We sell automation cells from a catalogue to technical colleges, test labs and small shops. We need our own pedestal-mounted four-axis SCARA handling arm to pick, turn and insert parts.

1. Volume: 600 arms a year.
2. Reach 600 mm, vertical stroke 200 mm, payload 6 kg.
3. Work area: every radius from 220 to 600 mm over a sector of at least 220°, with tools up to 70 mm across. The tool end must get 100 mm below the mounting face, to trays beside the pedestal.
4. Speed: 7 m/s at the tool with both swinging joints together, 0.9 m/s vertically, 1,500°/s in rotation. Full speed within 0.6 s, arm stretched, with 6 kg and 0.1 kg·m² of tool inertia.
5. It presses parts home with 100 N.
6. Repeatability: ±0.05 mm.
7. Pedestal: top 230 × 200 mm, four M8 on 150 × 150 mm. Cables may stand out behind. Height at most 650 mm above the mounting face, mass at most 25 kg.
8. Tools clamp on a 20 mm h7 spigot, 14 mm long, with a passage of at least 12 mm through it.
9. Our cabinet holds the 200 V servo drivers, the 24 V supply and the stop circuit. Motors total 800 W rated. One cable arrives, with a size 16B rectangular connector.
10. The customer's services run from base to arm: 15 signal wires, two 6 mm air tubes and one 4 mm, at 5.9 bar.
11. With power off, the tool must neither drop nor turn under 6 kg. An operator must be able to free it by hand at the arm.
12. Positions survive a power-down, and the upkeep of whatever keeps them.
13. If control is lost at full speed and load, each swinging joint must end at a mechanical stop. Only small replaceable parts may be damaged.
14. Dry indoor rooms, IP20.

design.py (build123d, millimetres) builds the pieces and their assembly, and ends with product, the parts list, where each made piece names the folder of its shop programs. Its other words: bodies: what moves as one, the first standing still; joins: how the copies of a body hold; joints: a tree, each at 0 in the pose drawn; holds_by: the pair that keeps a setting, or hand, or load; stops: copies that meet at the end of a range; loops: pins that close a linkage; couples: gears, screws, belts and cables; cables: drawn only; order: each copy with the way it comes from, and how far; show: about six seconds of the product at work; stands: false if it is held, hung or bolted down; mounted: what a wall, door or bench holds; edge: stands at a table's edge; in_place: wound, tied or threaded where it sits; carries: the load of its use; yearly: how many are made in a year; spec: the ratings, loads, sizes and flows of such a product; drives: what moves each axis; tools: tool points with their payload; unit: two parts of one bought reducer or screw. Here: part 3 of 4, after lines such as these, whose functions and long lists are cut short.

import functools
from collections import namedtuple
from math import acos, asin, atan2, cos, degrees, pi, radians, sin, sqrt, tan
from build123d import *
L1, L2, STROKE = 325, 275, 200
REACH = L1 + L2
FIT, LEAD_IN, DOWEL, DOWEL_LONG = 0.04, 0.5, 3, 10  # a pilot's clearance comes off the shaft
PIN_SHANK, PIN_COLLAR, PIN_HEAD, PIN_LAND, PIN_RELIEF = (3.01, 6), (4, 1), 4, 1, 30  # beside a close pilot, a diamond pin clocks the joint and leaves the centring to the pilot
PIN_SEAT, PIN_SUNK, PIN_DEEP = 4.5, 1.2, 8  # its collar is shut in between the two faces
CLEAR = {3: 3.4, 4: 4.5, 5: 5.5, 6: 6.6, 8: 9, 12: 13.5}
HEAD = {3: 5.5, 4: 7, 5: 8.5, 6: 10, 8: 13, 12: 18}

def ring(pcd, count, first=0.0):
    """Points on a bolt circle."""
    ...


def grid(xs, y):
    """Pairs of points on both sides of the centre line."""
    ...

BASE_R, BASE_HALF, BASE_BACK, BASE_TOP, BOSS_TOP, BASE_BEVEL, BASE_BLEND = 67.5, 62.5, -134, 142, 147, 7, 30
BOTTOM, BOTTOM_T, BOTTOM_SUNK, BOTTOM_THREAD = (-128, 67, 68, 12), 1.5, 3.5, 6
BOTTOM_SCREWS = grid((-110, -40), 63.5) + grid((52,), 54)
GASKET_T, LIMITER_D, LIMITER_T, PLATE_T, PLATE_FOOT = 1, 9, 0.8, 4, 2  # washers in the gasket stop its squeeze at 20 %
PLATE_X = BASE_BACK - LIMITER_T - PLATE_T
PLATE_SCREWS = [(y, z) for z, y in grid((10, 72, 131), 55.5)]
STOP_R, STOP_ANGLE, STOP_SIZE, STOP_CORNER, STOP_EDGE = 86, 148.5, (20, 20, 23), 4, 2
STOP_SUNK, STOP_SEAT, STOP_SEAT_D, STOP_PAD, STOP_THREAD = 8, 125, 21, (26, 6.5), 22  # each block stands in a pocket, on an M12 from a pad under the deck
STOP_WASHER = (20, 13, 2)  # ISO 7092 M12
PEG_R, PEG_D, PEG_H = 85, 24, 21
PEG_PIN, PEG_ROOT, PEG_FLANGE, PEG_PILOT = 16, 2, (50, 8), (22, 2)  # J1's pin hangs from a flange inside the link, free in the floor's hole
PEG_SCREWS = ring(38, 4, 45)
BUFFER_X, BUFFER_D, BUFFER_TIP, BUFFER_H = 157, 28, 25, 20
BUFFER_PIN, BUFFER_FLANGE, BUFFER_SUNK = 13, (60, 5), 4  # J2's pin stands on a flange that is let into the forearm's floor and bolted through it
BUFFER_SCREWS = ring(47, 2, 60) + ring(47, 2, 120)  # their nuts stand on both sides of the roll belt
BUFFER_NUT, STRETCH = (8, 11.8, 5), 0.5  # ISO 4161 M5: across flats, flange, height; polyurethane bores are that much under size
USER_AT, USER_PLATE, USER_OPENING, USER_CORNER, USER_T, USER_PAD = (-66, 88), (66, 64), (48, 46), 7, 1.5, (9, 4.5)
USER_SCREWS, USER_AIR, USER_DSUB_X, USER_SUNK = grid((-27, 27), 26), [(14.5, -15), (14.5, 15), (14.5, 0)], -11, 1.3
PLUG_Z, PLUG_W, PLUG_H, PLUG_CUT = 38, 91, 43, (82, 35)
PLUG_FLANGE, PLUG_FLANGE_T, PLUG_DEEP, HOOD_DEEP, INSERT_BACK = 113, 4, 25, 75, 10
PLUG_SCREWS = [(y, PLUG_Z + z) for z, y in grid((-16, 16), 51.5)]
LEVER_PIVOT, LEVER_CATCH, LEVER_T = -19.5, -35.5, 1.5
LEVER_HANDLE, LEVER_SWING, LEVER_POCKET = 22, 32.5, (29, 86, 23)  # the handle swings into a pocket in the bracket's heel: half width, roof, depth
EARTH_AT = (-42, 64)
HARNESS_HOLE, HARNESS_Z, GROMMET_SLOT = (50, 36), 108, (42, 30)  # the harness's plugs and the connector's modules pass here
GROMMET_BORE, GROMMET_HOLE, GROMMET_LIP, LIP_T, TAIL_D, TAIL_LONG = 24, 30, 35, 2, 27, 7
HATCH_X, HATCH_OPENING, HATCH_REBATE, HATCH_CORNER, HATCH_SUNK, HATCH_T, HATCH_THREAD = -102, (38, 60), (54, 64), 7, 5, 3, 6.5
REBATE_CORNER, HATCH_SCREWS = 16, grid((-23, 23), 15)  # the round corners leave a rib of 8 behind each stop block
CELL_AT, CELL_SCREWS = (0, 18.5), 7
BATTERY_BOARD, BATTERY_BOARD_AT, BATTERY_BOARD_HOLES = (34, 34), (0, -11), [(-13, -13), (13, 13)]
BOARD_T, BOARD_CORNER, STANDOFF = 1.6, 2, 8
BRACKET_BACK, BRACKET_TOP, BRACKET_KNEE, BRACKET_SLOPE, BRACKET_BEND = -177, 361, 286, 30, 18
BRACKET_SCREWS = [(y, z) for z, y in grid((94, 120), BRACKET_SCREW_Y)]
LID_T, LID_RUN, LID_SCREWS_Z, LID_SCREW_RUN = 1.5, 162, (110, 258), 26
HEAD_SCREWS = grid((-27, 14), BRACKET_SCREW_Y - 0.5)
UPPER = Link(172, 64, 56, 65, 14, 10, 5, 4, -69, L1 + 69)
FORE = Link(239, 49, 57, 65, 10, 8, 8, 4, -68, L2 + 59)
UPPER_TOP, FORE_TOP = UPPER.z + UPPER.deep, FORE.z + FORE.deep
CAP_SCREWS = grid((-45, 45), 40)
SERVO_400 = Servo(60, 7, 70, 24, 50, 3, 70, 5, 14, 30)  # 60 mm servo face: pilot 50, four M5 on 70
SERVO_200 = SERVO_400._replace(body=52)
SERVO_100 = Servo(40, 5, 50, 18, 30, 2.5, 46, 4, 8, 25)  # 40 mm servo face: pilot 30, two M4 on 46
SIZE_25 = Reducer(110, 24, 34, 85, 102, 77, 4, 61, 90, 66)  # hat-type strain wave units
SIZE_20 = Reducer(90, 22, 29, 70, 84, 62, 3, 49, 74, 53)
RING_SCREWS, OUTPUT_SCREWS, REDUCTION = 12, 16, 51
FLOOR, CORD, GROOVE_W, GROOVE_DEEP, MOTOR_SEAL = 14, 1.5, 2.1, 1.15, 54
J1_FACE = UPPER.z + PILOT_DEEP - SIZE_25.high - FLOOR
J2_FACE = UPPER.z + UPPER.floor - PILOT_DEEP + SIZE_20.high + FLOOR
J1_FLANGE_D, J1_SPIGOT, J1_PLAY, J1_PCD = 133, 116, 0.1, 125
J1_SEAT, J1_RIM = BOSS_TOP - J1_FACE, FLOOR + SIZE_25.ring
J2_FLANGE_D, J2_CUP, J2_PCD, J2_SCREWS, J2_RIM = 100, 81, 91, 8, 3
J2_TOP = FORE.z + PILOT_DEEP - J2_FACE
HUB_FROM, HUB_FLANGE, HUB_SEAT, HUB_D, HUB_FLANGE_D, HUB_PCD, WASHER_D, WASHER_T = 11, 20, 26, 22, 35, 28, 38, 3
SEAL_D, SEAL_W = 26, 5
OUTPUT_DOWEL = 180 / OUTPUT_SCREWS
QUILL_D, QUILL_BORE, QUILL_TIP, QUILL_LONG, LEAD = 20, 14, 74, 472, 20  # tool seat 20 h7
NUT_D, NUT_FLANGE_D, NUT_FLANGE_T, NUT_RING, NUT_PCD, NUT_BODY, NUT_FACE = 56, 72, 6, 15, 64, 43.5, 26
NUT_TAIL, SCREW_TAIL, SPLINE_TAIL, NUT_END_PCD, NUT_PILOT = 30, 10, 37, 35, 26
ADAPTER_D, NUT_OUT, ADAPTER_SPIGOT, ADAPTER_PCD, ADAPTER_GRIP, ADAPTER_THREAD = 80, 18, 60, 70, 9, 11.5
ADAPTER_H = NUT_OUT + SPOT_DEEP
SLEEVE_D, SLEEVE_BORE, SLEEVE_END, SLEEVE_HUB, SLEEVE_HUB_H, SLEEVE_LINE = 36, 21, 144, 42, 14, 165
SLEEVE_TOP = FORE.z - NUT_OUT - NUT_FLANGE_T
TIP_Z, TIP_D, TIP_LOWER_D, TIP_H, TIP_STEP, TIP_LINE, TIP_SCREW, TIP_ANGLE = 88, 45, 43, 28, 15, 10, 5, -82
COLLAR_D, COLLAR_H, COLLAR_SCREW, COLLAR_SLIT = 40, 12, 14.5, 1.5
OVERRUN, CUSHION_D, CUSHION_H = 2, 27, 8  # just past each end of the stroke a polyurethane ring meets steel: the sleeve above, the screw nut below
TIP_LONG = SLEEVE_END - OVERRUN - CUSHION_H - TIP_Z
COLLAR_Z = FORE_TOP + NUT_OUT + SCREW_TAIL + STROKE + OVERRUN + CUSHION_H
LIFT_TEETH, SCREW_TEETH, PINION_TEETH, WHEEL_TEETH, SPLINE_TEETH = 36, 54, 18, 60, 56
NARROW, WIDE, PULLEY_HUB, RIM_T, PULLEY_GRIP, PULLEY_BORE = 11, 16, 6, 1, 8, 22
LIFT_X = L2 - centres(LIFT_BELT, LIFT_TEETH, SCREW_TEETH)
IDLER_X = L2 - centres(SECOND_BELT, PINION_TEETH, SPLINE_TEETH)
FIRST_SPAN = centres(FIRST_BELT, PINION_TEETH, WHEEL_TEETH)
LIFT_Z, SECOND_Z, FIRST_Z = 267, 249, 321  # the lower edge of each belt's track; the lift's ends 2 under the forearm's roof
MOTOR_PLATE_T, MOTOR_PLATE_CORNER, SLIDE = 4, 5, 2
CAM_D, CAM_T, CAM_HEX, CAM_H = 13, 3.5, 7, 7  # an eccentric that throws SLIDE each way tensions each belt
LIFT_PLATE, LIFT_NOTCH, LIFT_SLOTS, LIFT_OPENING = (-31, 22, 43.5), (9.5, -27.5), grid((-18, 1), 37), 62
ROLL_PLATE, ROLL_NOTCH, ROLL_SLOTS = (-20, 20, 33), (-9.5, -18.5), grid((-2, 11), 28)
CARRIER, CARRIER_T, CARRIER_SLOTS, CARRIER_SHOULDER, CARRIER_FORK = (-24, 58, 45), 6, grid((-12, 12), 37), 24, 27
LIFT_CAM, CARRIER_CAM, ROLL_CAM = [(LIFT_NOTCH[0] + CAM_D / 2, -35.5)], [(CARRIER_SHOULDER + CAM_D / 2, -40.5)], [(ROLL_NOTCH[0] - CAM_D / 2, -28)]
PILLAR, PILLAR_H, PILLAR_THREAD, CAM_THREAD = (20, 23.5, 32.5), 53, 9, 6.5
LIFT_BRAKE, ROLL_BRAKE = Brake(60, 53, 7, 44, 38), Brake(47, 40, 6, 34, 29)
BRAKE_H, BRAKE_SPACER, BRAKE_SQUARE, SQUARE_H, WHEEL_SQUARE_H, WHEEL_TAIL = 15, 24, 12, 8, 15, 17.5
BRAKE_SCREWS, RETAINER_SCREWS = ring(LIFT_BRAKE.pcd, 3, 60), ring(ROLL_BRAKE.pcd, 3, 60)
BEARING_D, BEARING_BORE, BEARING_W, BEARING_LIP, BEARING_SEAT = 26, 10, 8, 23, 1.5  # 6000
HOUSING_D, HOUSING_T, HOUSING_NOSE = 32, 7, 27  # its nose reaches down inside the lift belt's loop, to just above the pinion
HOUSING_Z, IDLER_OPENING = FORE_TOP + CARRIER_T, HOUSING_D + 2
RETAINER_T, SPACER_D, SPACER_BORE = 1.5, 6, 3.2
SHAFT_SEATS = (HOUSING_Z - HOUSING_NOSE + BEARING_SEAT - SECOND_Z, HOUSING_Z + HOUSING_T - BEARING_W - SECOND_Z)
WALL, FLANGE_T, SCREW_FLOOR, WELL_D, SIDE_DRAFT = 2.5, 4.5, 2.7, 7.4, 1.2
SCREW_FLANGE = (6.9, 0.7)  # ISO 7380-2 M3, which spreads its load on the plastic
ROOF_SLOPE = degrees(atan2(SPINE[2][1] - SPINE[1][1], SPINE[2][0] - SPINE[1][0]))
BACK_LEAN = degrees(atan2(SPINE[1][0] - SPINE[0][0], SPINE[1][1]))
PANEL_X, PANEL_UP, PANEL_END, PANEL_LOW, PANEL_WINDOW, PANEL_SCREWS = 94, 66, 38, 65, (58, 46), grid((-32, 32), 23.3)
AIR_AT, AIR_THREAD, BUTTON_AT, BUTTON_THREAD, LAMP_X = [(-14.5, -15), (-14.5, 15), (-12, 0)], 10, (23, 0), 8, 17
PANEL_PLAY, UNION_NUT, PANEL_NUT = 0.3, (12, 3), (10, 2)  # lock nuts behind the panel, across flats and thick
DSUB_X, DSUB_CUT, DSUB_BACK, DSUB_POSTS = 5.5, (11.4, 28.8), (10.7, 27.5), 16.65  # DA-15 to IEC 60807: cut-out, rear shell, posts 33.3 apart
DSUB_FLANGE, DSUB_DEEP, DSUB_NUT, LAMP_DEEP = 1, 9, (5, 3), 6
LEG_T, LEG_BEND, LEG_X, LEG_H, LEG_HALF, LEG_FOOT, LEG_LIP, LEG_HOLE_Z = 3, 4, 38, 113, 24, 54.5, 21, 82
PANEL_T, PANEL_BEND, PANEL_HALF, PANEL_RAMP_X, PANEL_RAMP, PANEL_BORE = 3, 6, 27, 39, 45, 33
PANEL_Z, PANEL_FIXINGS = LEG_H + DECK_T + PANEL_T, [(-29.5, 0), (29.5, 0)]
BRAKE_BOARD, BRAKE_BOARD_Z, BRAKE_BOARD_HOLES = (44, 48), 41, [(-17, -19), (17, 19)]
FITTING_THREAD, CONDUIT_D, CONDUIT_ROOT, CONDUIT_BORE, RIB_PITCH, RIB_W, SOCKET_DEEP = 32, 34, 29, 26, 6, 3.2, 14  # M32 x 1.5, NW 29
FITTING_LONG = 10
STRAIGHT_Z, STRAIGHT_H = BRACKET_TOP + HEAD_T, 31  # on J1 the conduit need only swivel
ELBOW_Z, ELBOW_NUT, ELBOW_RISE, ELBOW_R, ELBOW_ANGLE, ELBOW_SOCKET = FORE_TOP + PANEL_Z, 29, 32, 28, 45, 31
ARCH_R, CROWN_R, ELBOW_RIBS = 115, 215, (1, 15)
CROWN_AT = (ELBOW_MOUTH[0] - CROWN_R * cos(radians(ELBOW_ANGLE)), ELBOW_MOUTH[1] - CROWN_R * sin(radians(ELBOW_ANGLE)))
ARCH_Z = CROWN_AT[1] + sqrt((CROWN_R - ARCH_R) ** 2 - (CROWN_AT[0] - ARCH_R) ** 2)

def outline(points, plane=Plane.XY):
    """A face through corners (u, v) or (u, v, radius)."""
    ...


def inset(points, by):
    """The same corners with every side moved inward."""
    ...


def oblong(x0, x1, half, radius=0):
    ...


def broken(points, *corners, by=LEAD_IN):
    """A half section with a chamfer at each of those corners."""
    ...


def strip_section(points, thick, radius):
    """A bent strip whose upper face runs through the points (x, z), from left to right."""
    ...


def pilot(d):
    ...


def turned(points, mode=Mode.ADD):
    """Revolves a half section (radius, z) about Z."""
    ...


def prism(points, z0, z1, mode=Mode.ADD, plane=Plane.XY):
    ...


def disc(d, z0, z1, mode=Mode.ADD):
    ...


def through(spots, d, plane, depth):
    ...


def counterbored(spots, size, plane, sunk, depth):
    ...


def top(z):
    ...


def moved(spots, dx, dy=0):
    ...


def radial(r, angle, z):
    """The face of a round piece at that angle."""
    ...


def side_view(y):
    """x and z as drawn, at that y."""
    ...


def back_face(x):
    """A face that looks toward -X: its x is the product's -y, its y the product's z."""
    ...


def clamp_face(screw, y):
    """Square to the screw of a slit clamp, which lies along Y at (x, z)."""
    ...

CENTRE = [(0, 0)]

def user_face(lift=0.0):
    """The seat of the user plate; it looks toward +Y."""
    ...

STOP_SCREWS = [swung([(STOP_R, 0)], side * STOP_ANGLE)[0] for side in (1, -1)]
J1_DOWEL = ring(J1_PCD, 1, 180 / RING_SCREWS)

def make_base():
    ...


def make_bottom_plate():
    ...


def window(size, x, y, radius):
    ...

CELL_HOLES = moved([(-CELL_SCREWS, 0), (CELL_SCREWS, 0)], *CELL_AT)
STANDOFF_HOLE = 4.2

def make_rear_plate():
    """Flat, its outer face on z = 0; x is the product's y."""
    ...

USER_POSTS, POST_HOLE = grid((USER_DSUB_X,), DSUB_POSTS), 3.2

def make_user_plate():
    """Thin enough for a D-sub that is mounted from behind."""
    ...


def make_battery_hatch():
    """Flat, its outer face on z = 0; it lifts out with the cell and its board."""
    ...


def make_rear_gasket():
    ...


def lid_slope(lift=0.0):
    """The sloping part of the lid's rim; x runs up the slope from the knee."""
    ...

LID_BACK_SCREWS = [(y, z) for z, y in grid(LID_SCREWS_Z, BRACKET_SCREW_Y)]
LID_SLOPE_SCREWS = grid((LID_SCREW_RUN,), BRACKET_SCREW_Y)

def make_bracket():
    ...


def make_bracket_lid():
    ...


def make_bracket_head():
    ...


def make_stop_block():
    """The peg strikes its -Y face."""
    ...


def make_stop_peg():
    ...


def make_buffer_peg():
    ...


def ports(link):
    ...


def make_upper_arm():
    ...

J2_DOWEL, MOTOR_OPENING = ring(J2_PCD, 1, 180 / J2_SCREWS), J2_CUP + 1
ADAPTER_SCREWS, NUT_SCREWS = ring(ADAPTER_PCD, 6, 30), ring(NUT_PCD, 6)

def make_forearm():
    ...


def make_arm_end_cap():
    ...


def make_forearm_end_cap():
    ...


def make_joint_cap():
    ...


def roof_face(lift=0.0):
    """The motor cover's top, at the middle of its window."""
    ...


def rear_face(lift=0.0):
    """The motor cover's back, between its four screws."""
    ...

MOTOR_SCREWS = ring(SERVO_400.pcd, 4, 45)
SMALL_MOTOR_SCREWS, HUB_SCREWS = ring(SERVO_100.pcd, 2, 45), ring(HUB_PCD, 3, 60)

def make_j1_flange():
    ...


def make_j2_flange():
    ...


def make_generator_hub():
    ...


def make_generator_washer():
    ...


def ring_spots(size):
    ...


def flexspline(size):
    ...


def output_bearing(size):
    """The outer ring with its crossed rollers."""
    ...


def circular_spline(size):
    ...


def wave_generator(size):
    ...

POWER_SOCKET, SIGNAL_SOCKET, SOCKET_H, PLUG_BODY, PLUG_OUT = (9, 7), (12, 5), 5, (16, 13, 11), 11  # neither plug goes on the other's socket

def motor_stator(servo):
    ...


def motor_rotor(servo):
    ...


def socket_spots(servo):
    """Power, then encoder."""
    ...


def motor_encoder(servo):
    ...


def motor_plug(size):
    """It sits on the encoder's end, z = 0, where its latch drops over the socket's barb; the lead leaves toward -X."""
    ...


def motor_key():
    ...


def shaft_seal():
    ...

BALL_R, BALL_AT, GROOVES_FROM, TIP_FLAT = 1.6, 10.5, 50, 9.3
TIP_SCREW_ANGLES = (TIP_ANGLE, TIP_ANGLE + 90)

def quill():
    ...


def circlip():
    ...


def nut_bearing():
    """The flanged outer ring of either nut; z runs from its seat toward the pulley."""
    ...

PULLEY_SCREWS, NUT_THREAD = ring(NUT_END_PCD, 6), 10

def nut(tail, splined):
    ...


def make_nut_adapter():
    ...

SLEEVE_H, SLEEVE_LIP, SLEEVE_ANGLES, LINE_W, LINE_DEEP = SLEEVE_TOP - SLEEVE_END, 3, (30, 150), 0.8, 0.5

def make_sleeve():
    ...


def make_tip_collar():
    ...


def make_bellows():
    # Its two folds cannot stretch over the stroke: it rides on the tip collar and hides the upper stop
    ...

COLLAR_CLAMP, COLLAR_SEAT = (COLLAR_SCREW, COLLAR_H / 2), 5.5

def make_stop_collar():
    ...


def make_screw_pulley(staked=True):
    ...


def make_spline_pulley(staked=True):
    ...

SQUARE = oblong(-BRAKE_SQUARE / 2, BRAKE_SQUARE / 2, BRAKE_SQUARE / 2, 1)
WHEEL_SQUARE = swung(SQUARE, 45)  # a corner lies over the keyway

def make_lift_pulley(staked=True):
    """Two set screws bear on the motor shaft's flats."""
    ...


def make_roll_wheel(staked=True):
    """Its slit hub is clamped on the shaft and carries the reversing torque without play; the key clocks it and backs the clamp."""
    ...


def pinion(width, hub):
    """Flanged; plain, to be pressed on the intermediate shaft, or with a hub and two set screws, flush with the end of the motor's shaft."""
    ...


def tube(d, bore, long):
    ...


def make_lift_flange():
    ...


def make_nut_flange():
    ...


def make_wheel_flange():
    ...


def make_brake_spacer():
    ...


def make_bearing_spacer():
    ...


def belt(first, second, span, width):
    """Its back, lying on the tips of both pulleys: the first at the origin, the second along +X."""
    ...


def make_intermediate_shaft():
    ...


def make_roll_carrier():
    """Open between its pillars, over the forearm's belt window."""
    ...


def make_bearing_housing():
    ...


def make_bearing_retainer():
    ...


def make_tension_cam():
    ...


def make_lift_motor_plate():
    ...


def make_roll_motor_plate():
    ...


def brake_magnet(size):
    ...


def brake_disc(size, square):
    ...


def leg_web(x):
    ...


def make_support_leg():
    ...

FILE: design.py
DSUB_HOLES = grid((DSUB_X,), DSUB_POSTS)


def panel_line():
    """The user panel's upper face: up the cover's back, over the deck, up a ramp and along under the cover's top."""
    low, end = rear_face(-WALL).from_local_coords((-PANEL_LOW, 0)), roof_face(-WALL).from_local_coords((PANEL_END, 0))
    roof, ramp = tan(radians(ROOF_SLOPE)), tan(radians(PANEL_RAMP))
    run = (end.Z - (end.X - PANEL_RAMP_X) * roof - PANEL_Z) / (ramp - roof)
    return [(low.X, low.Z), (low.X + (PANEL_Z - low.Z) * tan(radians(BACK_LEAN)), PANEL_Z), (PANEL_RAMP_X, PANEL_Z), (PANEL_RAMP_X + run, PANEL_Z + run * ramp), (end.X, end.Z)]


def make_user_panel():
    """It stays on the support with all its leads when the cover is lifted, and closes the cover's openings from within."""
    with BuildPart() as part:
        prism(strip_section(panel_line(), PANEL_T, PANEL_BEND), -PANEL_HALF, PANEL_HALF, plane=Plane.XZ)
        through(CENTRE, PANEL_BORE, top(PANEL_Z), PANEL_T)
        through(PANEL_FIXINGS, CLEAR[4], top(PANEL_Z), PANEL_T)
        prism(window(DSUB_CUT, DSUB_X, 0, 2), -PANEL_T - 1, 1, Mode.SUBTRACT, roof_face(-WALL))
        for spots, d in ((PANEL_SCREWS + DSUB_HOLES, 3), (AIR_AT, AIR_THREAD + PANEL_PLAY), ([BUTTON_AT], BUTTON_THREAD + PANEL_PLAY)):
            through(spots, d, roof_face(1 - WALL), PANEL_T + 2)
        for spots, d in ((PANEL_SCREWS, 3), ([(LAMP_X, 0)], BUTTON_THREAD + PANEL_PLAY)):
            through(spots, d, rear_face(1 - WALL), PANEL_T + 2)
    return part.part


def board(size, holes):
    with BuildPart() as part:
        prism(window(size, 0, 0, BOARD_CORNER), 0, BOARD_T)
        through(holes, 3.2, top(BOARD_T), BOARD_T)
    return part.part


def make_battery_board():
    return board(BATTERY_BOARD, BATTERY_BOARD_HOLES)


def make_brake_board():
    return board(BRAKE_BOARD, BRAKE_BOARD_HOLES)


def hexagon(across, z0, z1, mode=Mode.ADD):
    return prism(ring(across / cos(pi / 6), 6), z0, z1, mode)


def air_fitting(tube_d):
    with BuildPart() as part:
        hexagon(11.5, 0, 5)
        turned([(0, -12), (AIR_THREAD / 2, -12), (AIR_THREAD / 2, 8.5), (3.8, 8.5), (3.8, 9.5), (5, 9.5), (5, 11), (0, 11)])
        disc(tube_d, -12, 11, Mode.SUBTRACT)
    return part.part


def panel_nut(thread, across, thick):
    with BuildPart() as part:
        hexagon(across, -thick, 0)
        disc(thread, -thick, 0, Mode.SUBTRACT)
    return part.part


def brake_button():
    with BuildPart() as part:
        turned([(0, -12), (BUTTON_THREAD / 2, -12), (BUTTON_THREAD / 2, 0), (4.8, 0), (4.8, 8), (3.8, 8), (3.8, 11, 1), (0, 11)])
    return part.part


def status_lamp():
    with BuildPart() as part:
        turned([(0, -LAMP_DEEP), (BUTTON_THREAD / 2, -LAMP_DEEP), (BUTTON_THREAD / 2, 0), (5, 0), (5, 4, 2), (0, 4)])
    return part.part


DSUB_EARS = grid((0,), DSUB_POSTS)


def dsub(nuts=False):
    """For mounting behind a plate it has a clinch nut on the back of each ear."""
    with BuildPart() as part:
        prism(oblong(-6.25, 6.25, 19.6, 1), 0, DSUB_FLANGE)
        prism([(-4, -12.3, 2), (4, -11, 2), (4, 11, 2), (-4, 12.3, 2)], DSUB_FLANGE, 10.5)  # the shell under its dust cap
        prism(window(DSUB_BACK, 0, 0, 2), -DSUB_DEEP, 0)
        if nuts:
            with Locations(*[(x, y, -DSUB_NUT[1] / 2) for x, y in DSUB_EARS]):
                Cylinder(DSUB_NUT[0] / 2, DSUB_NUT[1])
        through(DSUB_EARS, 3 if nuts else POST_HOLE, top(DSUB_FLANGE), DSUB_FLANGE + DSUB_NUT[1])
    return part.part

def jack_post():
    with BuildPart() as part:
        hexagon(5, 0, 5)
        disc(3, -5, 0)
        through(CENTRE, 2.5, top(5), 4)
    return part.part


def swivel_base(outside, high):
    """A screwed socket with a groove in which the swivel turns."""
    bore, thread = CONDUIT_BORE / 2, FITTING_THREAD / 2
    turned([(bore, -FITTING_LONG), (thread, -FITTING_LONG), (thread, 0), *outside, (thread + 0.05, high), (thread + 0.05, high - 3), (thread + 2.05, high - 3), (thread + 2.05, high - 6), (bore, high - 6)])


def swivel_spigot(high):
    thread = FITTING_THREAD / 2
    return [(CONDUIT_BORE / 2, high - 5.95), (thread + 2, high - 5.95), (thread + 2, high - 3.05), (thread, high - 3.05), (thread, high + 0.1)]


STRAIGHT_NUT = 8


def straight_socket():
    with BuildPart() as part:
        swivel_base([(25, 0), (25, 1.5), (20.5, 1.5), (20.5, STRAIGHT_NUT)], STRAIGHT_NUT)
    return part.part


def straight_swivel():
    mouth, floor = CONDUIT_D / 2 + 0.02, STRAIGHT_H - SOCKET_DEEP
    with BuildPart() as part:
        turned([*swivel_spigot(STRAIGHT_NUT), (23, STRAIGHT_NUT + 0.1), (25, 11), (22.8, 13), (21.3, 14), (21.3, STRAIGHT_H, 1.5), (mouth, STRAIGHT_H), (mouth, floor), (CONDUIT_BORE / 2, floor)])
        with PolarLocations(21.3, 8):
            with Locations((0, 0, 21)):
                Box(2.6, 6, 17)
    return part.part


def elbow_socket():
    with BuildPart() as part:
        swivel_base([(24.7, 0), (24.7, 15), (20.5, 15), (20.5, ELBOW_NUT)], ELBOW_NUT)
        with BuildSketch(top(15)):
            RegularPolygon(24, 6)
            Circle(20, mode=Mode.SUBTRACT)
        extrude(amount=ELBOW_NUT - 15.5)
    return part.part


def bent_tube(d, bore, centre, radius, start, angle):
    """A piece of ring in the XZ plane about (x, z), from the angle start, turning anticlockwise as seen from -Y."""
    out = Vector(cos(radians(start)), 0, sin(radians(start)))
    middle = Vector(centre[0], 0, centre[1])
    plane = Plane(middle + out * radius, x_dir=(0, 1, 0), z_dir=(-out.Z, 0, out.X))
    return revolve(Face(Wire.make_circle(d / 2, plane), [Wire.make_circle(bore / 2, plane)]), Axis(middle, (0, -1, 0)), angle)


def elbow_swivel():
    bore, mouth, floor = CONDUIT_BORE / 2, CONDUIT_D / 2 + 0.02, ELBOW_SOCKET - SOCKET_DEEP
    socket = [(bore, 0), (21, 0), (21, 1), (25, 1), (25, 3.5), (21, 3.5), (21, 8), (24.5, 8), (24.5, 10.5), (21, 10.5), (20, ELBOW_SOCKET, 1), (mouth, ELBOW_SOCKET), (mouth, floor), (bore, floor)]
    with BuildPart() as part:
        turned([*swivel_spigot(ELBOW_NUT), (17, ELBOW_NUT + 0.1), (17, ELBOW_RISE), (bore, ELBOW_RISE)])
        bent_tube(33, CONDUIT_BORE, (-ELBOW_R, ELBOW_RISE), ELBOW_R, 0, ELBOW_ANGLE)
        sleeve = Pos(-ELBOW_R, 0, ELBOW_RISE) * Rot(0, -ELBOW_ANGLE, 0) * Pos(ELBOW_R, 0, 0)
        add(sleeve * Solid.revolve(outline(socket, Plane.XZ), 360, Axis.Z))
        prism(oblong(-23.5, -19, 6, 1), 10, ELBOW_SOCKET - 3, plane=Plane(sleeve))  # the clip that locks the conduit
        with BuildPart():  # two ribs round the outside of the bend
            bent_tube(36, 30, (-ELBOW_R, ELBOW_RISE), ELBOW_R, 0, ELBOW_ANGLE)
            add(Compound([Pos(12, 0, ELBOW_RISE + z) * Solid.make_box(30, 40, 1.6, Plane((-15, -20, 0))) for z in ELBOW_RIBS]), mode=Mode.INTERSECT)
    return part.part


ARCH_END = degrees(atan2(ARCH_Z - CROWN_AT[1], ARCH_R - CROWN_AT[0]))
CONDUIT_START = STRAIGHT_Z + STRAIGHT_H - SOCKET_DEEP
CONDUIT_RUNS = (ARCH_Z - CONDUIT_START, radians(180 - ARCH_END) * ARCH_R, radians(ARCH_END - ELBOW_ANGLE) * CROWN_R, SOCKET_DEEP)


def conduit_at(run):
    """The conduit's cross-section so far along it: z along the conduit, x toward the outside of the arch."""
    rise, arch, crown, _ = CONDUIT_RUNS
    if run <= rise + arch:
        centre, radius, angle, on = (ARCH_R, ARCH_Z), ARCH_R, pi - max(run - rise, 0) / ARCH_R, min(run - rise, 0)
    else:
        centre, radius, angle, on = CROWN_AT, CROWN_R, radians(ARCH_END) - min(run - rise - arch, crown) / CROWN_R, max(run - rise - arch - crown, 0)
    out, along = Vector(cos(angle), 0, sin(angle)), Vector(sin(angle), 0, -cos(angle))
    return Plane(Vector(centre[0], 0, centre[1]) + out * radius + along * on, x_dir=out, z_dir=along)


def conduit():
    long = sum(CONDUIT_RUNS)
    ribs = round((long - RIB_W) / RIB_PITCH)
    rib = tube(CONDUIT_D, CONDUIT_BORE + 1.5, RIB_W)
    ends = [conduit_at(run).location * tube(CONDUIT_ROOT, CONDUIT_BORE, length) for run, length in ((0, CONDUIT_RUNS[0]), (long - SOCKET_DEEP, SOCKET_DEEP))]
    with BuildPart() as part:
        add(ends)
        bent_tube(CONDUIT_ROOT, CONDUIT_BORE, (ARCH_R, ARCH_Z), ARCH_R, ARCH_END, 180 - ARCH_END)
        bent_tube(CONDUIT_ROOT, CONDUIT_BORE, CROWN_AT, CROWN_R, ELBOW_ANGLE, ARCH_END - ELBOW_ANGLE)
        add([conduit_at(0.5 + k * (long - RIB_W - 1) / ribs).location * rib for k in range(ribs + 1)])
    return part.part


# ---------------------------------------------------------------- Connector and other bought parts
LANES, INSERT_SPREAD = ring(17, 9) + ring(5.4, 3, 60), 3  # where each lead lies in the bundle
AIR_LANES, MODULES, MODULE_W = [LANES[8], LANES[1], LANES[0]], 4, 14.7


def plug_block(size, x0, x1, radius, mode=Mode.ADD):
    prism(window(size, 0, 0, radius), x0, x1, mode, Plane.YZ)


def lever_pins(x):
    with Locations(*[Plane.XZ * Pos(x, -1, side * (PLUG_W / 2 + 0.7)) for side in (-1, 1)]):
        Cylinder(2.8, 3.4)


def connector_housing():
    with BuildPart() as part:
        plug_block((PLUG_FLANGE, PLUG_H), -PLUG_FLANGE_T, 0, 5)
        plug_block((PLUG_W, PLUG_H - 2), -PLUG_DEEP, -PLUG_FLANGE_T, 4)
        plug_block((PLUG_W, PLUG_H + 2), -PLUG_DEEP, 7 - PLUG_DEEP, 4)
        lever_pins(LEVER_PIVOT)
        plug_block((PLUG_CUT[0] - 2, PLUG_CUT[1] - 2), -PLUG_DEEP, 0, 3, Mode.SUBTRACT)
        through(moved(PLUG_SCREWS, 0, -PLUG_Z), CLEAR[4], back_face(-PLUG_FLANGE_T), PLUG_FLANGE_T)
    return part.part


def connector_insert():
    with BuildPart() as part:
        plug_block((PLUG_CUT[0] - 2, PLUG_CUT[1] - 2), -PLUG_DEEP, INSERT_BACK, 3)
        for k in range(1 - MODULES // 2, MODULES // 2):  # the seams between its modules, which unclip from the frame
            prism(window((0.6, PLUG_CUT[1]), k * MODULE_W, 0, 0), 0, INSERT_BACK, Mode.SUBTRACT, Plane.YZ)
    return part.part


def connector_hood():
    end, entry = -PLUG_DEEP - HOOD_DEEP, -PLUG_DEEP - HOOD_DEEP + 22.5
    with BuildPart() as part:
        plug_block((PLUG_W, PLUG_H), end, -PLUG_DEEP, 4)
        fillet(part.faces().sort_by(Axis.X)[0].edges(), 2.5)
        with Locations(Plane.XZ * Pos(entry, 0, 0)):
            Cylinder(PLUG_H / 2 + 0.8, PLUG_W + 1)
        lever_pins(LEVER_CATCH)
        plug_block((PLUG_W - 6, PLUG_H - 6), end + 3, -PLUG_DEEP, 2, Mode.SUBTRACT)
        through([(entry, 0)], FITTING_THREAD, Plane((0, PLUG_W / 2 + 0.5, 0), x_dir=(1, 0, 0), z_dir=(0, 1, 0)), 5)  # the controller cable's entry
    return part.part


def connector_lever():
    cheek = [(-9.5, -3, 7), (-21.5, 29), (-32.5, 29), (-49, 1, 6), (-47, -8, 4), (-37.3, -8, 1.5), (-38.35, -3.5), (-38.35, 1.8, 2.7), (-34, 1.8), (-32.5, 4.5, 1), (-28.5, 4.5, 2), (-21, -12, 6)]
    inner = PLUG_W / 2 + 0.4
    with BuildPart() as part:
        for y in (inner, -inner - LEVER_T):
            prism(cheek, y, y + LEVER_T, plane=Plane.XZ)
        prism([(-32.5, 29), (-21.5, 29), (-21.5, 30.5), (-32.5, 30.5)], -inner - LEVER_T, inner + LEVER_T, plane=Plane.XZ)
        prism([(-32, 30.5), (-18, 30.5), (-24, 38), (-26.5, 47, 1), (-31.5, 41.5, 1)], -LEVER_HANDLE, LEVER_HANDLE, plane=Plane.XZ)
        through([(LEVER_PIVOT, -1)], 5.7, side_view(-PLUG_W), 2 * PLUG_W)
    return part.part


def buffer():
    bore = (BUFFER_PIN - STRETCH) / 2
    with BuildPart() as part:
        turned([(bore + PEG_ROOT, 0), (BUFFER_D / 2, 0), (BUFFER_TIP / 2, BUFFER_H, 1.5), (bore, BUFFER_H), (bore, PEG_ROOT)])
    return part.part


CELL_D, CELL_LONG, CELL_UP, HOLDER_LONG, HOLDER_FLOOR = 14.5, 25, 11.5, 30, 2


def cell():
    with BuildPart() as part:
        with Locations(Plane.YZ):
            Cylinder(CELL_D / 2, CELL_LONG)
    return part.part


def cell_holder():
    with BuildPart() as part:
        prism(oblong(-HOLDER_LONG / 2, HOLDER_LONG / 2, 9), 0, CELL_UP + 3)
        add(Pos(0, 0, CELL_UP) * cell(), mode=Mode.SUBTRACT)
        counterbored([(-CELL_SCREWS, 0), (CELL_SCREWS, 0)], 3, top(CELL_UP + 3), CELL_UP + 3 - HOLDER_FLOOR, CELL_UP + 3)
    return part.part


LUG_T, LUG_LONG = 0.8, 13


def ring_terminal():
    with BuildPart() as part:
        disc(7.5, 0, LUG_T)
        prism(oblong(0, LUG_LONG, 2), 0, LUG_T)
        prism(oblong(LUG_LONG - 6, LUG_LONG, 2), 0, 4)
        disc(4.3, 0, LUG_T, Mode.SUBTRACT)
    return part.part


def shank(size, length):
    return [(0, -length), (size * 0.38, -length), (size / 2, size * 0.12 - length)]


@functools.cache
def cap_screw(size, length):
    with BuildPart() as part:
        turned([*shank(size, length), (size / 2, 0), (HEAD[size] / 2, 0), (HEAD[size] / 2, size * 0.9), (HEAD[size] * 0.45, size), (0, size)])
        hexagon({3: 2.5, 4: 3, 5: 4, 12: 10}[size], size * 0.45, size, Mode.SUBTRACT)
    return part.part


PLAIN_WASHER = {3: (7, 0.5), 4: (9, 0.8)}


@functools.cache
def captive_screw(size, length):
    """With a washer that is rolled on; z = 0 is the washer's underside."""
    d, thick = PLAIN_WASHER[size]
    with BuildPart() as part:
        add(Pos(0, 0, thick) * cap_screw(size, length))
        disc(d, 0, thick)
    return part.part


@functools.cache
def button_screw(size, length):
    r, high = size * 0.95, size * 0.55
    with BuildPart() as part:
        turned([*shank(size, length), (size / 2, 0), (r, 0), (r, high * 0.15), (r * 0.8, high * 0.65), (r * 0.45, high), (0, high)])
        hexagon({3: 2, 4: 2.5}[size], high * 0.3, high, Mode.SUBTRACT)
    return part.part


def flanged_screw(length):
    with BuildPart() as part:
        disc(SCREW_FLANGE[0], 0, SCREW_FLANGE[1])
        disc(3, 0, SCREW_FLANGE[1], Mode.SUBTRACT)
        add(button_screw(3, length))
    return part.part


SERRATED = {3: (6, 0.4), 4: (8, 0.5), 5: (10, 0.6)}  # DIN 6798 A


def bonding_screw(screw, size):
    """With a captive serrated washer that bites to bare metal; z = 0 is the washer's underside."""
    d, thick = SERRATED[size]
    with BuildPart() as part:
        add(Pos(0, 0, thick) * screw)
        disc(d, 0, thick)
    return part.part


@functools.cache
def sunk_screw(size, length):
    r = size * 1.12
    with BuildPart() as part:
        turned([*shank(size, length), (size / 2, size / 2 - r), (r, 0), (0, 0)])
        hexagon({3: 2, 5: 3, 6: 4}[size], -0.4 * size, 0, Mode.SUBTRACT)
    return part.part


@functools.cache
def set_screw(size, length):
    with BuildPart() as part:
        turned([*shank(size, length), (size / 2, 0), (0, 0)])
        hexagon(size / 2, -length * 0.39, 0, Mode.SUBTRACT)
    return part.part


def lock_nut():
    with BuildPart() as part:
        hexagon(7, 0, 3.2)
        disc(6.6, 3.2, 5)
        disc(4, 0, 5, Mode.SUBTRACT)
    return part.part


def buffer_nut():
    across, flange, high = BUFFER_NUT
    with BuildPart() as part:
        turned([(0, 0), (flange / 2, 0), (flange / 2, 1), (across / 2 - 0.5, 2), (0, 2)])
        hexagon(across, 0, high)
        disc(5, 0, high, Mode.SUBTRACT)
    return part.part


def grommet(wall):
    """It sits in a wall from z = 0 to wall; a tie draws its tail tight round the leads."""
    bore, groove, lip, end = GROMMET_BORE / 2, GROMMET_HOLE / 2, GROMMET_LIP / 2, wall + LIP_T + TAIL_LONG
    with BuildPart() as part:
        turned([(bore, -LIP_T), (groove, -LIP_T), (lip, -0.6), (lip, 0), (groove, 0), (groove, wall), (lip, wall), (lip, wall + LIP_T), (TAIL_D / 2, wall + LIP_T), (TAIL_D / 2, end), (bore, end)])
    return part.part


def base_grommet():
    """The same for the rear plate's oblong opening."""
    slot, lip = window(GROMMET_SLOT, 0, 0, 6), (GROMMET_LIP - GROMMET_HOLE) / 2
    with BuildPart() as part:
        prism(slot, 0, PLATE_T)
        loft([outline(slot, top(-LIP_T)), outline(inset(slot, -lip), top(-0.6)), outline(inset(slot, -lip), top(0))], ruled=True)
        prism(inset(slot, -lip), PLATE_T, PLATE_T + LIP_T)
        disc(TAIL_D, PLATE_T + LIP_T, PLATE_T + LIP_T + TAIL_LONG)
        disc(GROMMET_BORE, -LIP_T, PLATE_T + LIP_T + TAIL_LONG, Mode.SUBTRACT)
    return part.part


def cable_tie():
    with BuildPart() as part:
        disc(TAIL_D + 2.2, 1.5, 5.1)
        prism(window((4.5, 4.5), 0, -TAIL_D / 2 - 2.5, 0), 0.5, 6.1)
        disc(TAIL_D, 0, TAIL_LONG, Mode.SUBTRACT)
    return part.part


def dowel():
    with BuildPart() as part:
        turned(broken([(0, 0), (DOWEL / 2, 0), (DOWEL / 2, DOWEL_LONG), (0, DOWEL_LONG)], 1, 2, by=0.3))
    return part.part


def diamond_pin():
    """Its collar stands on z = 0; its head bears on two lands toward Y and is relieved toward X."""
    (shank, long), (collar, thick) = PIN_SHANK, PIN_COLLAR
    r, half, lean, tip = pilot(DOWEL), PIN_LAND / 2, tan(radians(PIN_RELIEF)), thick + PIN_HEAD
    waist = half + sqrt(r * r - half * half) * lean
    with BuildPart() as part:
        turned(broken([(0, thick), (r, thick), (r, tip), (0, tip)], 2))
        prism([(waist, 0), (0, waist / lean), (-waist, 0), (0, -waist / lean)], thick, tip, Mode.INTERSECT)
        turned(broken([(0, -long), (shank / 2, -long), (shank / 2, 0), (collar / 2, 0), (collar / 2, thick), (0, thick)], 1, by=0.3))
    return part.part


def o_ring(bore):
    with BuildPart() as part:
        Torus((bore + CORD) / 2, CORD / 2)
    return part.part


# ---------------------------------------------------------------- Places
FLIP = Rot(180, 0, 0)
ELBOW, QUILL_AXIS, COVER = Pos(L1, 0, 0), Pos(REACH, 0, 0), Pos(L1, 0, FORE_TOP)
REAR = Plane.YZ.offset(PLATE_X).location
PLUG = Pos(PLATE_X, 0, PLUG_Z)
J1_DRIVE, J2_DRIVE = Pos(0, 0, J1_FACE), Pos(L1, 0, J2_FACE) * FLIP
J1_GEAR, J2_GEAR = J1_DRIVE * Pos(0, 0, FLOOR), J2_DRIVE * Pos(0, 0, FLOOR)
SCREW_SEAT, SPLINE_SEAT = Pos(REACH, 0, FORE_TOP + NUT_OUT) * FLIP, Pos(REACH, 0, FORE.z - NUT_OUT)
LIFT, IDLER, ROLL = Pos(L1 + LIFT_X, 0, 0), Pos(L1 + IDLER_X, 0, 0), Pos(L1 + IDLER_X + FIRST_SPAN, 0, 0)
LIFT_MOTOR = LIFT * Pos(0, 0, FORE_TOP + MOTOR_PLATE_T) * FLIP
ROLL_MOTOR = ROLL * Pos(0, 0, FORE_TOP + PILLAR_H + MOTOR_PLATE_T) * FLIP
BRAKE, ROLL_BRAKE_AT = LIFT * Pos(0, 0, FORE_TOP - BRAKE_SPACER), IDLER * Pos(0, 0, HOUSING_Z + HOUSING_T + RETAINER_T) * FLIP
LIFT_PULLEY, MOTOR_PINION, WHEEL, SHAFT_PINION = LIFT * Pos(0, 0, LIFT_Z), ROLL * Pos(0, 0, FIRST_Z), IDLER * Pos(0, 0, FIRST_Z), IDLER * Pos(0, 0, SECOND_Z)
LEGS = [COVER, COVER * Rot(0, 0, 180)]
PANEL_TOP, PANEL_BACK = COVER * roof_face(-WALL).location, COVER * rear_face(-WALL).location
CAPS = [Pos(0, 0, UPPER_TOP), Pos(L1, 0, UPPER.z) * FLIP]
NUT_COVER_AT, COLLAR_AT = Pos(REACH, 0, FORE.z) * FLIP, Pos(REACH, 0, COLLAR_Z)
STOPS = [Rot(0, 0, side * STOP_ANGLE) * Pos(STOP_R, 0, BASE_TOP - STOP_SUNK) * Rot(0, 0, turn) for side, turn in ((1, 0), (-1, 180))]
PEG_AT, BUFFER_AT = Pos(PEG_R, 0, UPPER.z + UPPER.floor) * FLIP, Pos(L1 + BUFFER_X, 0, FORE.z + BUFFER_SUNK - BUFFER_FLANGE[1]) * FLIP
USER_SEAT, USER_TOP = user_face().location, user_face(USER_T).location
HATCH = Pos(HATCH_X, 0, BASE_TOP - HATCH_SUNK + HATCH_T) * FLIP
CELL_SEAT, BATTERY_SEAT = HATCH * Pos(*CELL_AT, HATCH_T), HATCH * Pos(*BATTERY_BOARD_AT, STANDOFF)
BASE_GROMMET, LEG_GROMMETS = REAR * Pos(0, HARNESS_Z), [COVER * leg_web(x).location * Pos(0, LEG_HOLE_Z) for x in (LEG_X, -LEG_X - LEG_T)]
BRAKE_BOARD_SEAT = LEGS[1] * back_face(LEG_X + LEG_T - STANDOFF).location * Pos(0, BRAKE_BOARD_Z)
BASE_EARTH, ARM_EARTH = REAR * Pos(*EARTH_AT, PLATE_T) * Rot(0, 0, 90), COVER * back_face(LEG_X).location * Pos(0, BRAKE_BOARD_Z) * Rot(0, 0, 90)
LUG_Z = SERRATED[4][1]
MOTORS = [(J1_DRIVE, SERVO_400), (J2_DRIVE, SERVO_200), (LIFT_MOTOR, SERVO_100), (ROLL_MOTOR, SERVO_100)]
PLUGS = [frame * Pos(x, y, -servo.body - servo.encoder) for frame, servo in MOTORS for x, y in socket_spots(servo)]


def on(frame, spots, z=0.0, down=False):
    """Places at those spots of a frame; down turns a screw over."""
    return [frame * Pos(x, y, z) * (FLIP if down else Pos()) for x, y in spots]


def pin_places(frame, spots, z, down=False):
    """Diamond pins sunk in the face at z, each with its X along its radius."""
    return [frame * Pos(x, y, z) * Rot(0, 0, degrees(atan2(y, x))) * (FLIP if down else Pos()) * Pos(0, 0, -PIN_SUNK) for x, y in spots]


def link_ends(link, x):
    return [Pos(x, 0, link.z) * face.location for face in (back_face(link.back), Plane.YZ.offset(link.front))]


def set_screws(frame, tip, angles, z, length):
    return [frame * radial(tip + length, angle, z).location for angle in angles]


SLOT_PLACES = on(LIFT, LIFT_SLOTS, FORE_TOP + MOTOR_PLATE_T) + on(ROLL, ROLL_SLOTS, FORE_TOP + PILLAR_H + MOTOR_PLATE_T)
CARRIER_PLACES = on(IDLER, CARRIER_SLOTS, FORE_TOP + CARRIER_T)
CAM_PLACES = [p * Rot(0, 0, angle) for f, spots, z, angle in ((LIFT, LIFT_CAM, 0, -90), (IDLER, CARRIER_CAM, 0, -90), (ROLL, ROLL_CAM, PILLAR_H, 90)) for p in on(f, spots, FORE_TOP + z)]

if __name__ == "__main__":
    HERE = Pos()
    arm_end_cap, forearm_end_cap, cap, block, leg, adapter = make_arm_end_cap(), make_forearm_end_cap(), make_joint_cap(), make_stop_block(), make_support_leg(), make_nut_adapter()
    hub, hub_washer, key, seal, face_ring = make_generator_hub(), make_generator_washer(), motor_key(), shaft_seal(), o_ring(MOTOR_SEAL)
    small_stator, small_rotor, small_encoder = motor_stator(SERVO_100), motor_rotor(SERVO_100), motor_encoder(SERVO_100)
    power_plug, signal_plug, cam, nut_flange, flange_nut = motor_plug(POWER_SOCKET), motor_plug(SIGNAL_SOCKET), make_tension_cam(), make_nut_flange(), buffer_nut()
    cushion, lift_flange, spacer, nut_ring, pin = tube(CUSHION_D, QUILL_D - STRETCH, CUSHION_H), make_lift_flange(), make_brake_spacer(), nut_bearing(), diamond_pin()
    inner_ring, outer_ring = tube(15.1, BEARING_BORE, BEARING_W), tube(BEARING_D, 15.2, BEARING_W)
    standoff, lug, post, air, cover_screw = tube(STANDOFF_HOLE, 3, STANDOFF), ring_terminal(), jack_post(), air_fitting(6), flanged_screw(8)
    small_air, union_nut, small_nut = air_fitting(4), panel_nut(AIR_THREAD, *UNION_NUT), panel_nut(BUTTON_THREAD, *PANEL_NUT)
    plate_screw, bracket_screw, lid_screw = bonding_screw(button_screw(4, 12), 4), bonding_screw(cap_screw(5, 12), 5), bonding_screw(cap_screw(3, 6), 3)
    assembly = Compound(children=[
        HERE * make_base(),  # Base-1
        Pos(0, 0, BOTTOM_SUNK - BOTTOM_T) * make_bottom_plate(),  # Bottom plate-1
        *[p * button_screw(3, 6) for p in on(HERE, BOTTOM_SCREWS, BOTTOM_SUNK - BOTTOM_T, True)],  # Bottom screw
        REAR * Pos(0, 0, PLATE_T + (LIMITER_T - GASKET_T) / 2) * make_rear_gasket(),  # Rear gasket-1
        *[p * tube(LIMITER_D, 4.3, LIMITER_T) for p in on(REAR, PLATE_SCREWS, PLATE_T)],  # Gasket washer
        BASE_GROMMET * base_grommet(),  # Base grommet-1
        *[p * grommet(LEG_T) for p in LEG_GROMMETS],  # Leg grommet
        *[p * cable_tie() for p in (BASE_GROMMET * Pos(0, 0, PLATE_T + LIP_T), LEG_GROMMETS[0] * Pos(0, 0, LEG_T + LIP_T))],  # Cable tie
        REAR * make_rear_plate(),  # Rear plate-1
        *[p * plate_screw for p in on(REAR, PLATE_SCREWS, 0, True)],  # Plate screw
        PLUG * connector_housing(),  # Connector housing-1
        PLUG * connector_insert(),  # Connector insert-1
        PLUG * connector_lever(),  # Connector lever-1
        PLUG * connector_hood(),  # Connector hood-1
        *[p * cap_screw(4, 8) for p in on(REAR, PLUG_SCREWS, -PLUG_FLANGE_T, True)],  # Connector screw
        *[p * button_screw(4, 12) for p in (BASE_EARTH * Pos(0, 0, -PLATE_T) * FLIP, ARM_EARTH * Pos(0, 0, -LEG_T) * FLIP)],  # Earth stud
        *[p * tube(SERRATED[4][0], 4.3, LUG_Z) for p in (BASE_EARTH, ARM_EARTH)],  # Earth washer
        *[p * Pos(0, 0, LUG_Z) * lug for p in (BASE_EARTH, ARM_EARTH)],  # Earth terminal
        *[p * Pos(0, 0, LUG_Z + LUG_T) * lock_nut() for p in (BASE_EARTH, ARM_EARTH)],  # Earth nut
        USER_SEAT * make_user_plate(),  # User plate-1
        *[p * button_screw(3, 8) for p in on(USER_TOP, USER_SCREWS)],  # User plate screw
        HATCH * make_battery_hatch(),  # Battery hatch-1
        *[p * button_screw(3, 8) for p in on(HATCH, HATCH_SCREWS, 0, True)],  # Hatch screw
        CELL_SEAT * cell_holder(),  # Cell holder-1
        *[p * button_screw(3, 5) for p in on(HATCH, CELL_HOLES, HATCH_T + HOLDER_FLOOR)],  # Holder screw
        CELL_SEAT * Pos(0, 0, CELL_UP) * cell(),  # Backup cell-1
        *[p * standoff for p in on(BATTERY_SEAT, BATTERY_BOARD_HOLES, -STANDOFF) + on(BRAKE_BOARD_SEAT, BRAKE_BOARD_HOLES, -STANDOFF)],  # Standoff
        BATTERY_SEAT * make_battery_board(),  # Battery board-1
        BRAKE_BOARD_SEAT * make_brake_board(),  # Brake board-1
        *[p * button_screw(3, 6) for p in on(BATTERY_SEAT, BATTERY_BOARD_HOLES, BOARD_T) + on(BRAKE_BOARD_SEAT, BRAKE_BOARD_HOLES, BOARD_T)],  # Board screw
        HERE * make_bracket(),  # Bracket-1
        *[p * bracket_screw for p in on(REAR, BRACKET_SCREWS, PLATE_T)],  # Bracket screw
        HERE * make_bracket_lid(),  # Bracket lid-1
        *[p * lid_screw for p in on(back_face(BRACKET_BACK).location, LID_BACK_SCREWS, LID_T) + on(lid_slope().location, LID_SLOPE_SCREWS, LID_T)],  # Lid screw
        Pos(0, 0, BRACKET_TOP) * make_bracket_head(),  # Bracket head-1
        *[p * sunk_screw(3, 16) for p in on(HERE, HEAD_SCREWS, STRAIGHT_Z)],  # Head screw
        *[p * block for p in STOPS],  # Stop block
        *[p * tube(*STOP_WASHER) for p in on(HERE, STOP_SCREWS, STOP_SEAT, True)],  # Block washer
        *[p * cap_screw(12, 30) for p in on(HERE, STOP_SCREWS, STOP_SEAT - STOP_WASHER[2], True)],  # Block screw
        *[p * dowel() for p in on(HERE, J1_DOWEL, BOSS_TOP - DOWEL_LONG / 2)],  # Dowel
        *[p * pin for f, s in ((J1_GEAR, SIZE_25), (J2_GEAR, SIZE_20)) for p in pin_places(f, ring(s.out_pcd, 1, OUTPUT_DOWEL), s.high, True)],  # Diamond pin
        *[p * pin for p in pin_places(J2_DRIVE, J2_DOWEL, -J2_TOP, True)],  # Diamond pin

        J1_DRIVE * make_j1_flange(),  # J1 flange-1
        *[p * cap_screw(4, 25) for p in on(J1_DRIVE, ring(J1_PCD, RING_SCREWS), J1_RIM)],  # J1 flange screw
        J1_DRIVE * motor_stator(SERVO_400),  # J1 stator-1
        J1_DRIVE * motor_rotor(SERVO_400),  # J1 rotor-1
        J1_DRIVE * motor_encoder(SERVO_400),  # J1 encoder-1
        J1_GEAR * flexspline(SIZE_25),  # J1 flexspline-1
        J1_GEAR * output_bearing(SIZE_25),  # J1 roller bearing-1
        J1_GEAR * circular_spline(SIZE_25),  # J1 circular spline-1
        J1_GEAR * wave_generator(SIZE_25),  # J1 wave generator-1
        J1_GEAR * Pos(0, 0, GROOVE_DEEP / 2) * o_ring(SIZE_25.seal),  # J1 flange seal-1
        J1_GEAR * Pos(0, 0, SIZE_25.high - GROOVE_DEEP / 2) * o_ring(SIZE_25.out_seal),  # J1 output seal-1
        *[p * cap_screw(4, 35) for p in on(J1_GEAR, ring_spots(SIZE_25), SIZE_25.ring)],  # J1 ring screw
        *[p * cap_screw(4, 16) for p in on(HERE, ring(SIZE_25.out_pcd, OUTPUT_SCREWS), UPPER.z + UPPER.floor)],  # J1 output screw
        J2_DRIVE * make_j2_flange(),  # J2 flange-1
        *[p * cap_screw(4, 16) for p in on(ELBOW, ring(J2_PCD, J2_SCREWS), FORE.z + FORE.floor)],  # J2 flange screw
        J2_DRIVE * motor_stator(SERVO_200),  # J2 stator-1
        J2_DRIVE * motor_rotor(SERVO_200),  # J2 rotor-1
        J2_DRIVE * motor_encoder(SERVO_200),  # J2 encoder-1
        J2_GEAR * flexspline(SIZE_20),  # J2 flexspline-1
        J2_GEAR * output_bearing(SIZE_20),  # J2 roller bearing-1
        J2_GEAR * circular_spline(SIZE_20),  # J2 circular spline-1
        J2_GEAR * wave_generator(SIZE_20),  # J2 wave generator-1

        J2_GEAR * Pos(0, 0, GROOVE_DEEP / 2) * o_ring(SIZE_20.seal),  # J2 flange seal-1
        J2_GEAR * Pos(0, 0, SIZE_20.high - GROOVE_DEEP / 2) * o_ring(SIZE_20.out_seal),  # J2 output seal-1
        *[p * cap_screw(3, 30) for p in on(J2_GEAR, ring_spots(SIZE_20), SIZE_20.ring)],  # J2 ring screw
        *[p * cap_screw(3, 16) for p in on(ELBOW, ring(SIZE_20.out_pcd, OUTPUT_SCREWS), UPPER.z, True)],  # J2 output screw
        *[f * Pos(0, 0, GROOVE_DEEP / 2) * face_ring for f in (J1_DRIVE, J2_DRIVE)],  # Motor seal
        *[f * Pos(0, 0, SERVO_400.nose - SEAL_W) * seal for f in (J1_DRIVE, J2_DRIVE)],  # Shaft seal
        *[p * cap_screw(5, 16) for f in (J1_DRIVE, J2_DRIVE) for p in on(f, MOTOR_SCREWS, -SERVO_400.flange, True)],  # Motor screw
        *[f * key for f in (J1_DRIVE, J2_DRIVE)],  # Key
        *[f * hub for f in (J1_DRIVE, J2_DRIVE)],  # Generator hub
        *[f * Pos(0, 0, SERVO_400.reach) * hub_washer for f in (J1_DRIVE, J2_DRIVE)],  # Generator washer
        *[f * Pos(0, 0, SERVO_400.reach + WASHER_T) * cap_screw(5, 12) for f in (J1_DRIVE, J2_DRIVE)],  # Shaft screw
        *[p * cap_screw(3, 12) for f in (J1_DRIVE, J2_DRIVE) for p in on(f, HUB_SCREWS, SERVO_400.reach + WASHER_T)],  # Generator screw
        *[p * power_plug for p in PLUGS[::2]],  # Motor plug
        *[p * signal_plug for p in PLUGS[1::2]],  # Encoder plug

        Pos(0, 0, UPPER.z) * make_upper_arm(),  # Upper arm-1
        *[p * arm_end_cap for p in link_ends(UPPER, 0)],  # Arm end cap
        *[p * cap for p in CAPS],  # Joint cap
        PEG_AT * make_stop_peg(),  # Stop peg-1
        *[p * sunk_screw(6, 20) for p in on(PEG_AT, PEG_SCREWS, UPPER.floor)],  # Peg screw
        PEG_AT * Pos(0, 0, UPPER.floor) * tube(PEG_D, PEG_PIN - STRETCH, PEG_H),  # Peg sleeve-1
        Pos(L1, 0, FORE.z) * make_forearm(),  # Forearm-1
        *[p * forearm_end_cap for p in link_ends(FORE, L1)],  # Forearm end cap
        *[p * cover_screw for link, x in ((UPPER, 0), (FORE, L1)) for f in link_ends(link, x) for p in on(f, ports(link), SCREW_FLOOR)],  # End cap screw
        *[p * cover_screw for f in CAPS for p in on(f, CAP_SCREWS, SCREW_FLOOR)],  # Cap screw
        BUFFER_AT * make_buffer_peg(),  # Buffer peg-1
        *[p * sunk_screw(5, 16) for p in on(BUFFER_AT, BUFFER_SCREWS)],  # Buffer screw
        *[p * flange_nut for p in on(ELBOW * Pos(BUFFER_X, 0), BUFFER_SCREWS, FORE.z + FORE.floor)],  # Buffer nut
        BUFFER_AT * buffer(),  # Buffer-1

        *[f * adapter for f in (SCREW_SEAT, SPLINE_SEAT)],  # Nut adapter
        *[p * cap_screw(4, 16) for f in (SCREW_SEAT, SPLINE_SEAT) for p in on(f, ADAPTER_SCREWS, ADAPTER_H - ADAPTER_GRIP, True)],  # Adapter screw
        *[f * nut_ring for f in (SCREW_SEAT, SPLINE_SEAT)],  # Nut bearing
        *[p * cap_screw(4, 16) for f in (SCREW_SEAT, SPLINE_SEAT) for p in on(f, NUT_SCREWS, -NUT_FLANGE_T, True)],  # Nut screw
        SCREW_SEAT * nut(SCREW_TAIL, False),  # Screw nut-1
        SPLINE_SEAT * nut(SPLINE_TAIL, True),  # Spline nut-1
        SCREW_SEAT * Pos(0, 0, NUT_FACE) * make_screw_pulley(),  # Screw pulley-1
        SPLINE_SEAT * Pos(0, 0, NUT_FACE) * make_spline_pulley(),  # Spline pulley-1
        *[p * nut_flange for p in on(QUILL_AXIS, CENTRE, LIFT_Z) + on(QUILL_AXIS, CENTRE, SECOND_Z)],  # Nut flange
        *[p * cap_screw(4, 16) for f in (SCREW_SEAT, SPLINE_SEAT) for p in on(f, PULLEY_SCREWS, NUT_FACE + PULLEY_GRIP)],  # Pulley screw
        Pos(REACH, 0, QUILL_TIP) * quill(),  # Quill-1
        COLLAR_AT * make_stop_collar(),  # Stop collar-1
        COLLAR_AT * clamp_face(COLLAR_CLAMP, -COLLAR_SEAT).location * cap_screw(4, 16),  # Collar screw-1
        COLLAR_AT * Pos(0, 0, COLLAR_H) * Rot(0, 0, 180) * circlip(),  # Quill circlip-1
        *[QUILL_AXIS * Pos(0, 0, z) * cushion for z in (COLLAR_Z - CUSHION_H, TIP_Z + TIP_LONG)],  # Quill cushion
        Pos(REACH, 0, SLEEVE_END) * make_sleeve(),  # Sleeve-1
        *[p * set_screw(4, 6) for p in set_screws(QUILL_AXIS, pilot(NUT_TAIL), SLEEVE_ANGLES, SLEEVE_TOP - SLEEVE_HUB_H / 2, 6)],  # Sleeve screw
        Pos(REACH, 0, TIP_Z + TIP_H) * make_bellows(),  # Bellows-1
        Pos(REACH, 0, TIP_Z) * make_tip_collar(),  # Tip collar-1
        *[p * set_screw(5, 10) for p in set_screws(QUILL_AXIS, TIP_FLAT, TIP_SCREW_ANGLES, TIP_Z + TIP_SCREW, 10)],  # Tip screw

        LIFT * Pos(0, 0, FORE_TOP) * make_lift_motor_plate(),  # Lift motor plate-1
        ROLL * Pos(0, 0, FORE_TOP + PILLAR_H) * make_roll_motor_plate(),  # Roll motor plate-1
        *[f * small_stator for f in (LIFT_MOTOR, ROLL_MOTOR)],  # Quill stator
        *[f * small_rotor for f in (LIFT_MOTOR, ROLL_MOTOR)],  # Quill rotor
        *[f * small_encoder for f in (LIFT_MOTOR, ROLL_MOTOR)],  # Quill encoder
        *[p * cap_screw(4, 10) for f in (LIFT_MOTOR, ROLL_MOTOR) for p in on(f, SMALL_MOTOR_SCREWS, -SERVO_100.flange, True)],  # Small motor screw
        *[p * captive_screw(4, 12) for p in SLOT_PLACES],  # Slot screw
        *[p * captive_screw(4, 14) for p in CARRIER_PLACES],  # Carrier screw
        *[p * cam for p in CAM_PLACES],  # Tension cam
        *[p * Pos(0, 0, CAM_H) * button_screw(3, 12) for p in CAM_PLACES],  # Cam screw
        LIFT_PULLEY * make_lift_pulley(),  # Lift pulley-1
        *[p * lift_flange for p in on(LIFT_PULLEY, CENTRE) + on(LIFT_PULLEY, CENTRE, NARROW, True)],  # Lift flange
        BRAKE * brake_magnet(LIFT_BRAKE),  # Brake magnet-1
        BRAKE * brake_disc(LIFT_BRAKE, SQUARE),  # Brake disc-1
        *[p * spacer for p in on(BRAKE, BRAKE_SCREWS)],  # Brake spacer
        *[p * cap_screw(3, 35) for p in on(BRAKE, BRAKE_SCREWS, -LIFT_BRAKE.flange, True)],  # Brake screw
        LIFT_PULLEY * Pos(0, 0, 0.5) * belt(LIFT_TEETH, SCREW_TEETH, L2 - LIFT_X, NARROW - 1),  # Lift belt-1
        IDLER * Pos(0, 0, FORE_TOP) * make_roll_carrier(),  # Roll carrier-1
        SHAFT_PINION * make_intermediate_shaft(),  # Intermediate shaft-1
        *[SHAFT_PINION * Pos(0, 0, z) * inner_ring for z in SHAFT_SEATS],  # Bearing inner ring
        *[SHAFT_PINION * Pos(0, 0, z) * outer_ring for z in SHAFT_SEATS],  # Bearing outer ring
        SHAFT_PINION * Pos(0, 0, SHAFT_SEATS[0] + BEARING_W) * make_bearing_spacer(),  # Bearing spacer-1
        IDLER * Pos(0, 0, HOUSING_Z) * make_bearing_housing(),  # Bearing housing-1
        IDLER * Pos(0, 0, HOUSING_Z + HOUSING_T) * make_bearing_retainer(),  # Bearing retainer-1
        ROLL_BRAKE_AT * brake_magnet(ROLL_BRAKE),  # Roll brake magnet-1
        ROLL_BRAKE_AT * brake_disc(ROLL_BRAKE, WHEEL_SQUARE),  # Roll brake disc-1
        *[p * cap_screw(3, 20) for p in on(ROLL_BRAKE_AT, RETAINER_SCREWS, -ROLL_BRAKE.flange, True)],  # Retainer screw
        MOTOR_PINION * pinion(NARROW, True),  # Motor pinion-1
        SHAFT_PINION * pinion(WIDE, False),  # Shaft pinion-1
        WHEEL * make_roll_wheel(),  # Roll wheel-1
        WHEEL * make_wheel_flange(),  # Wheel flange-1
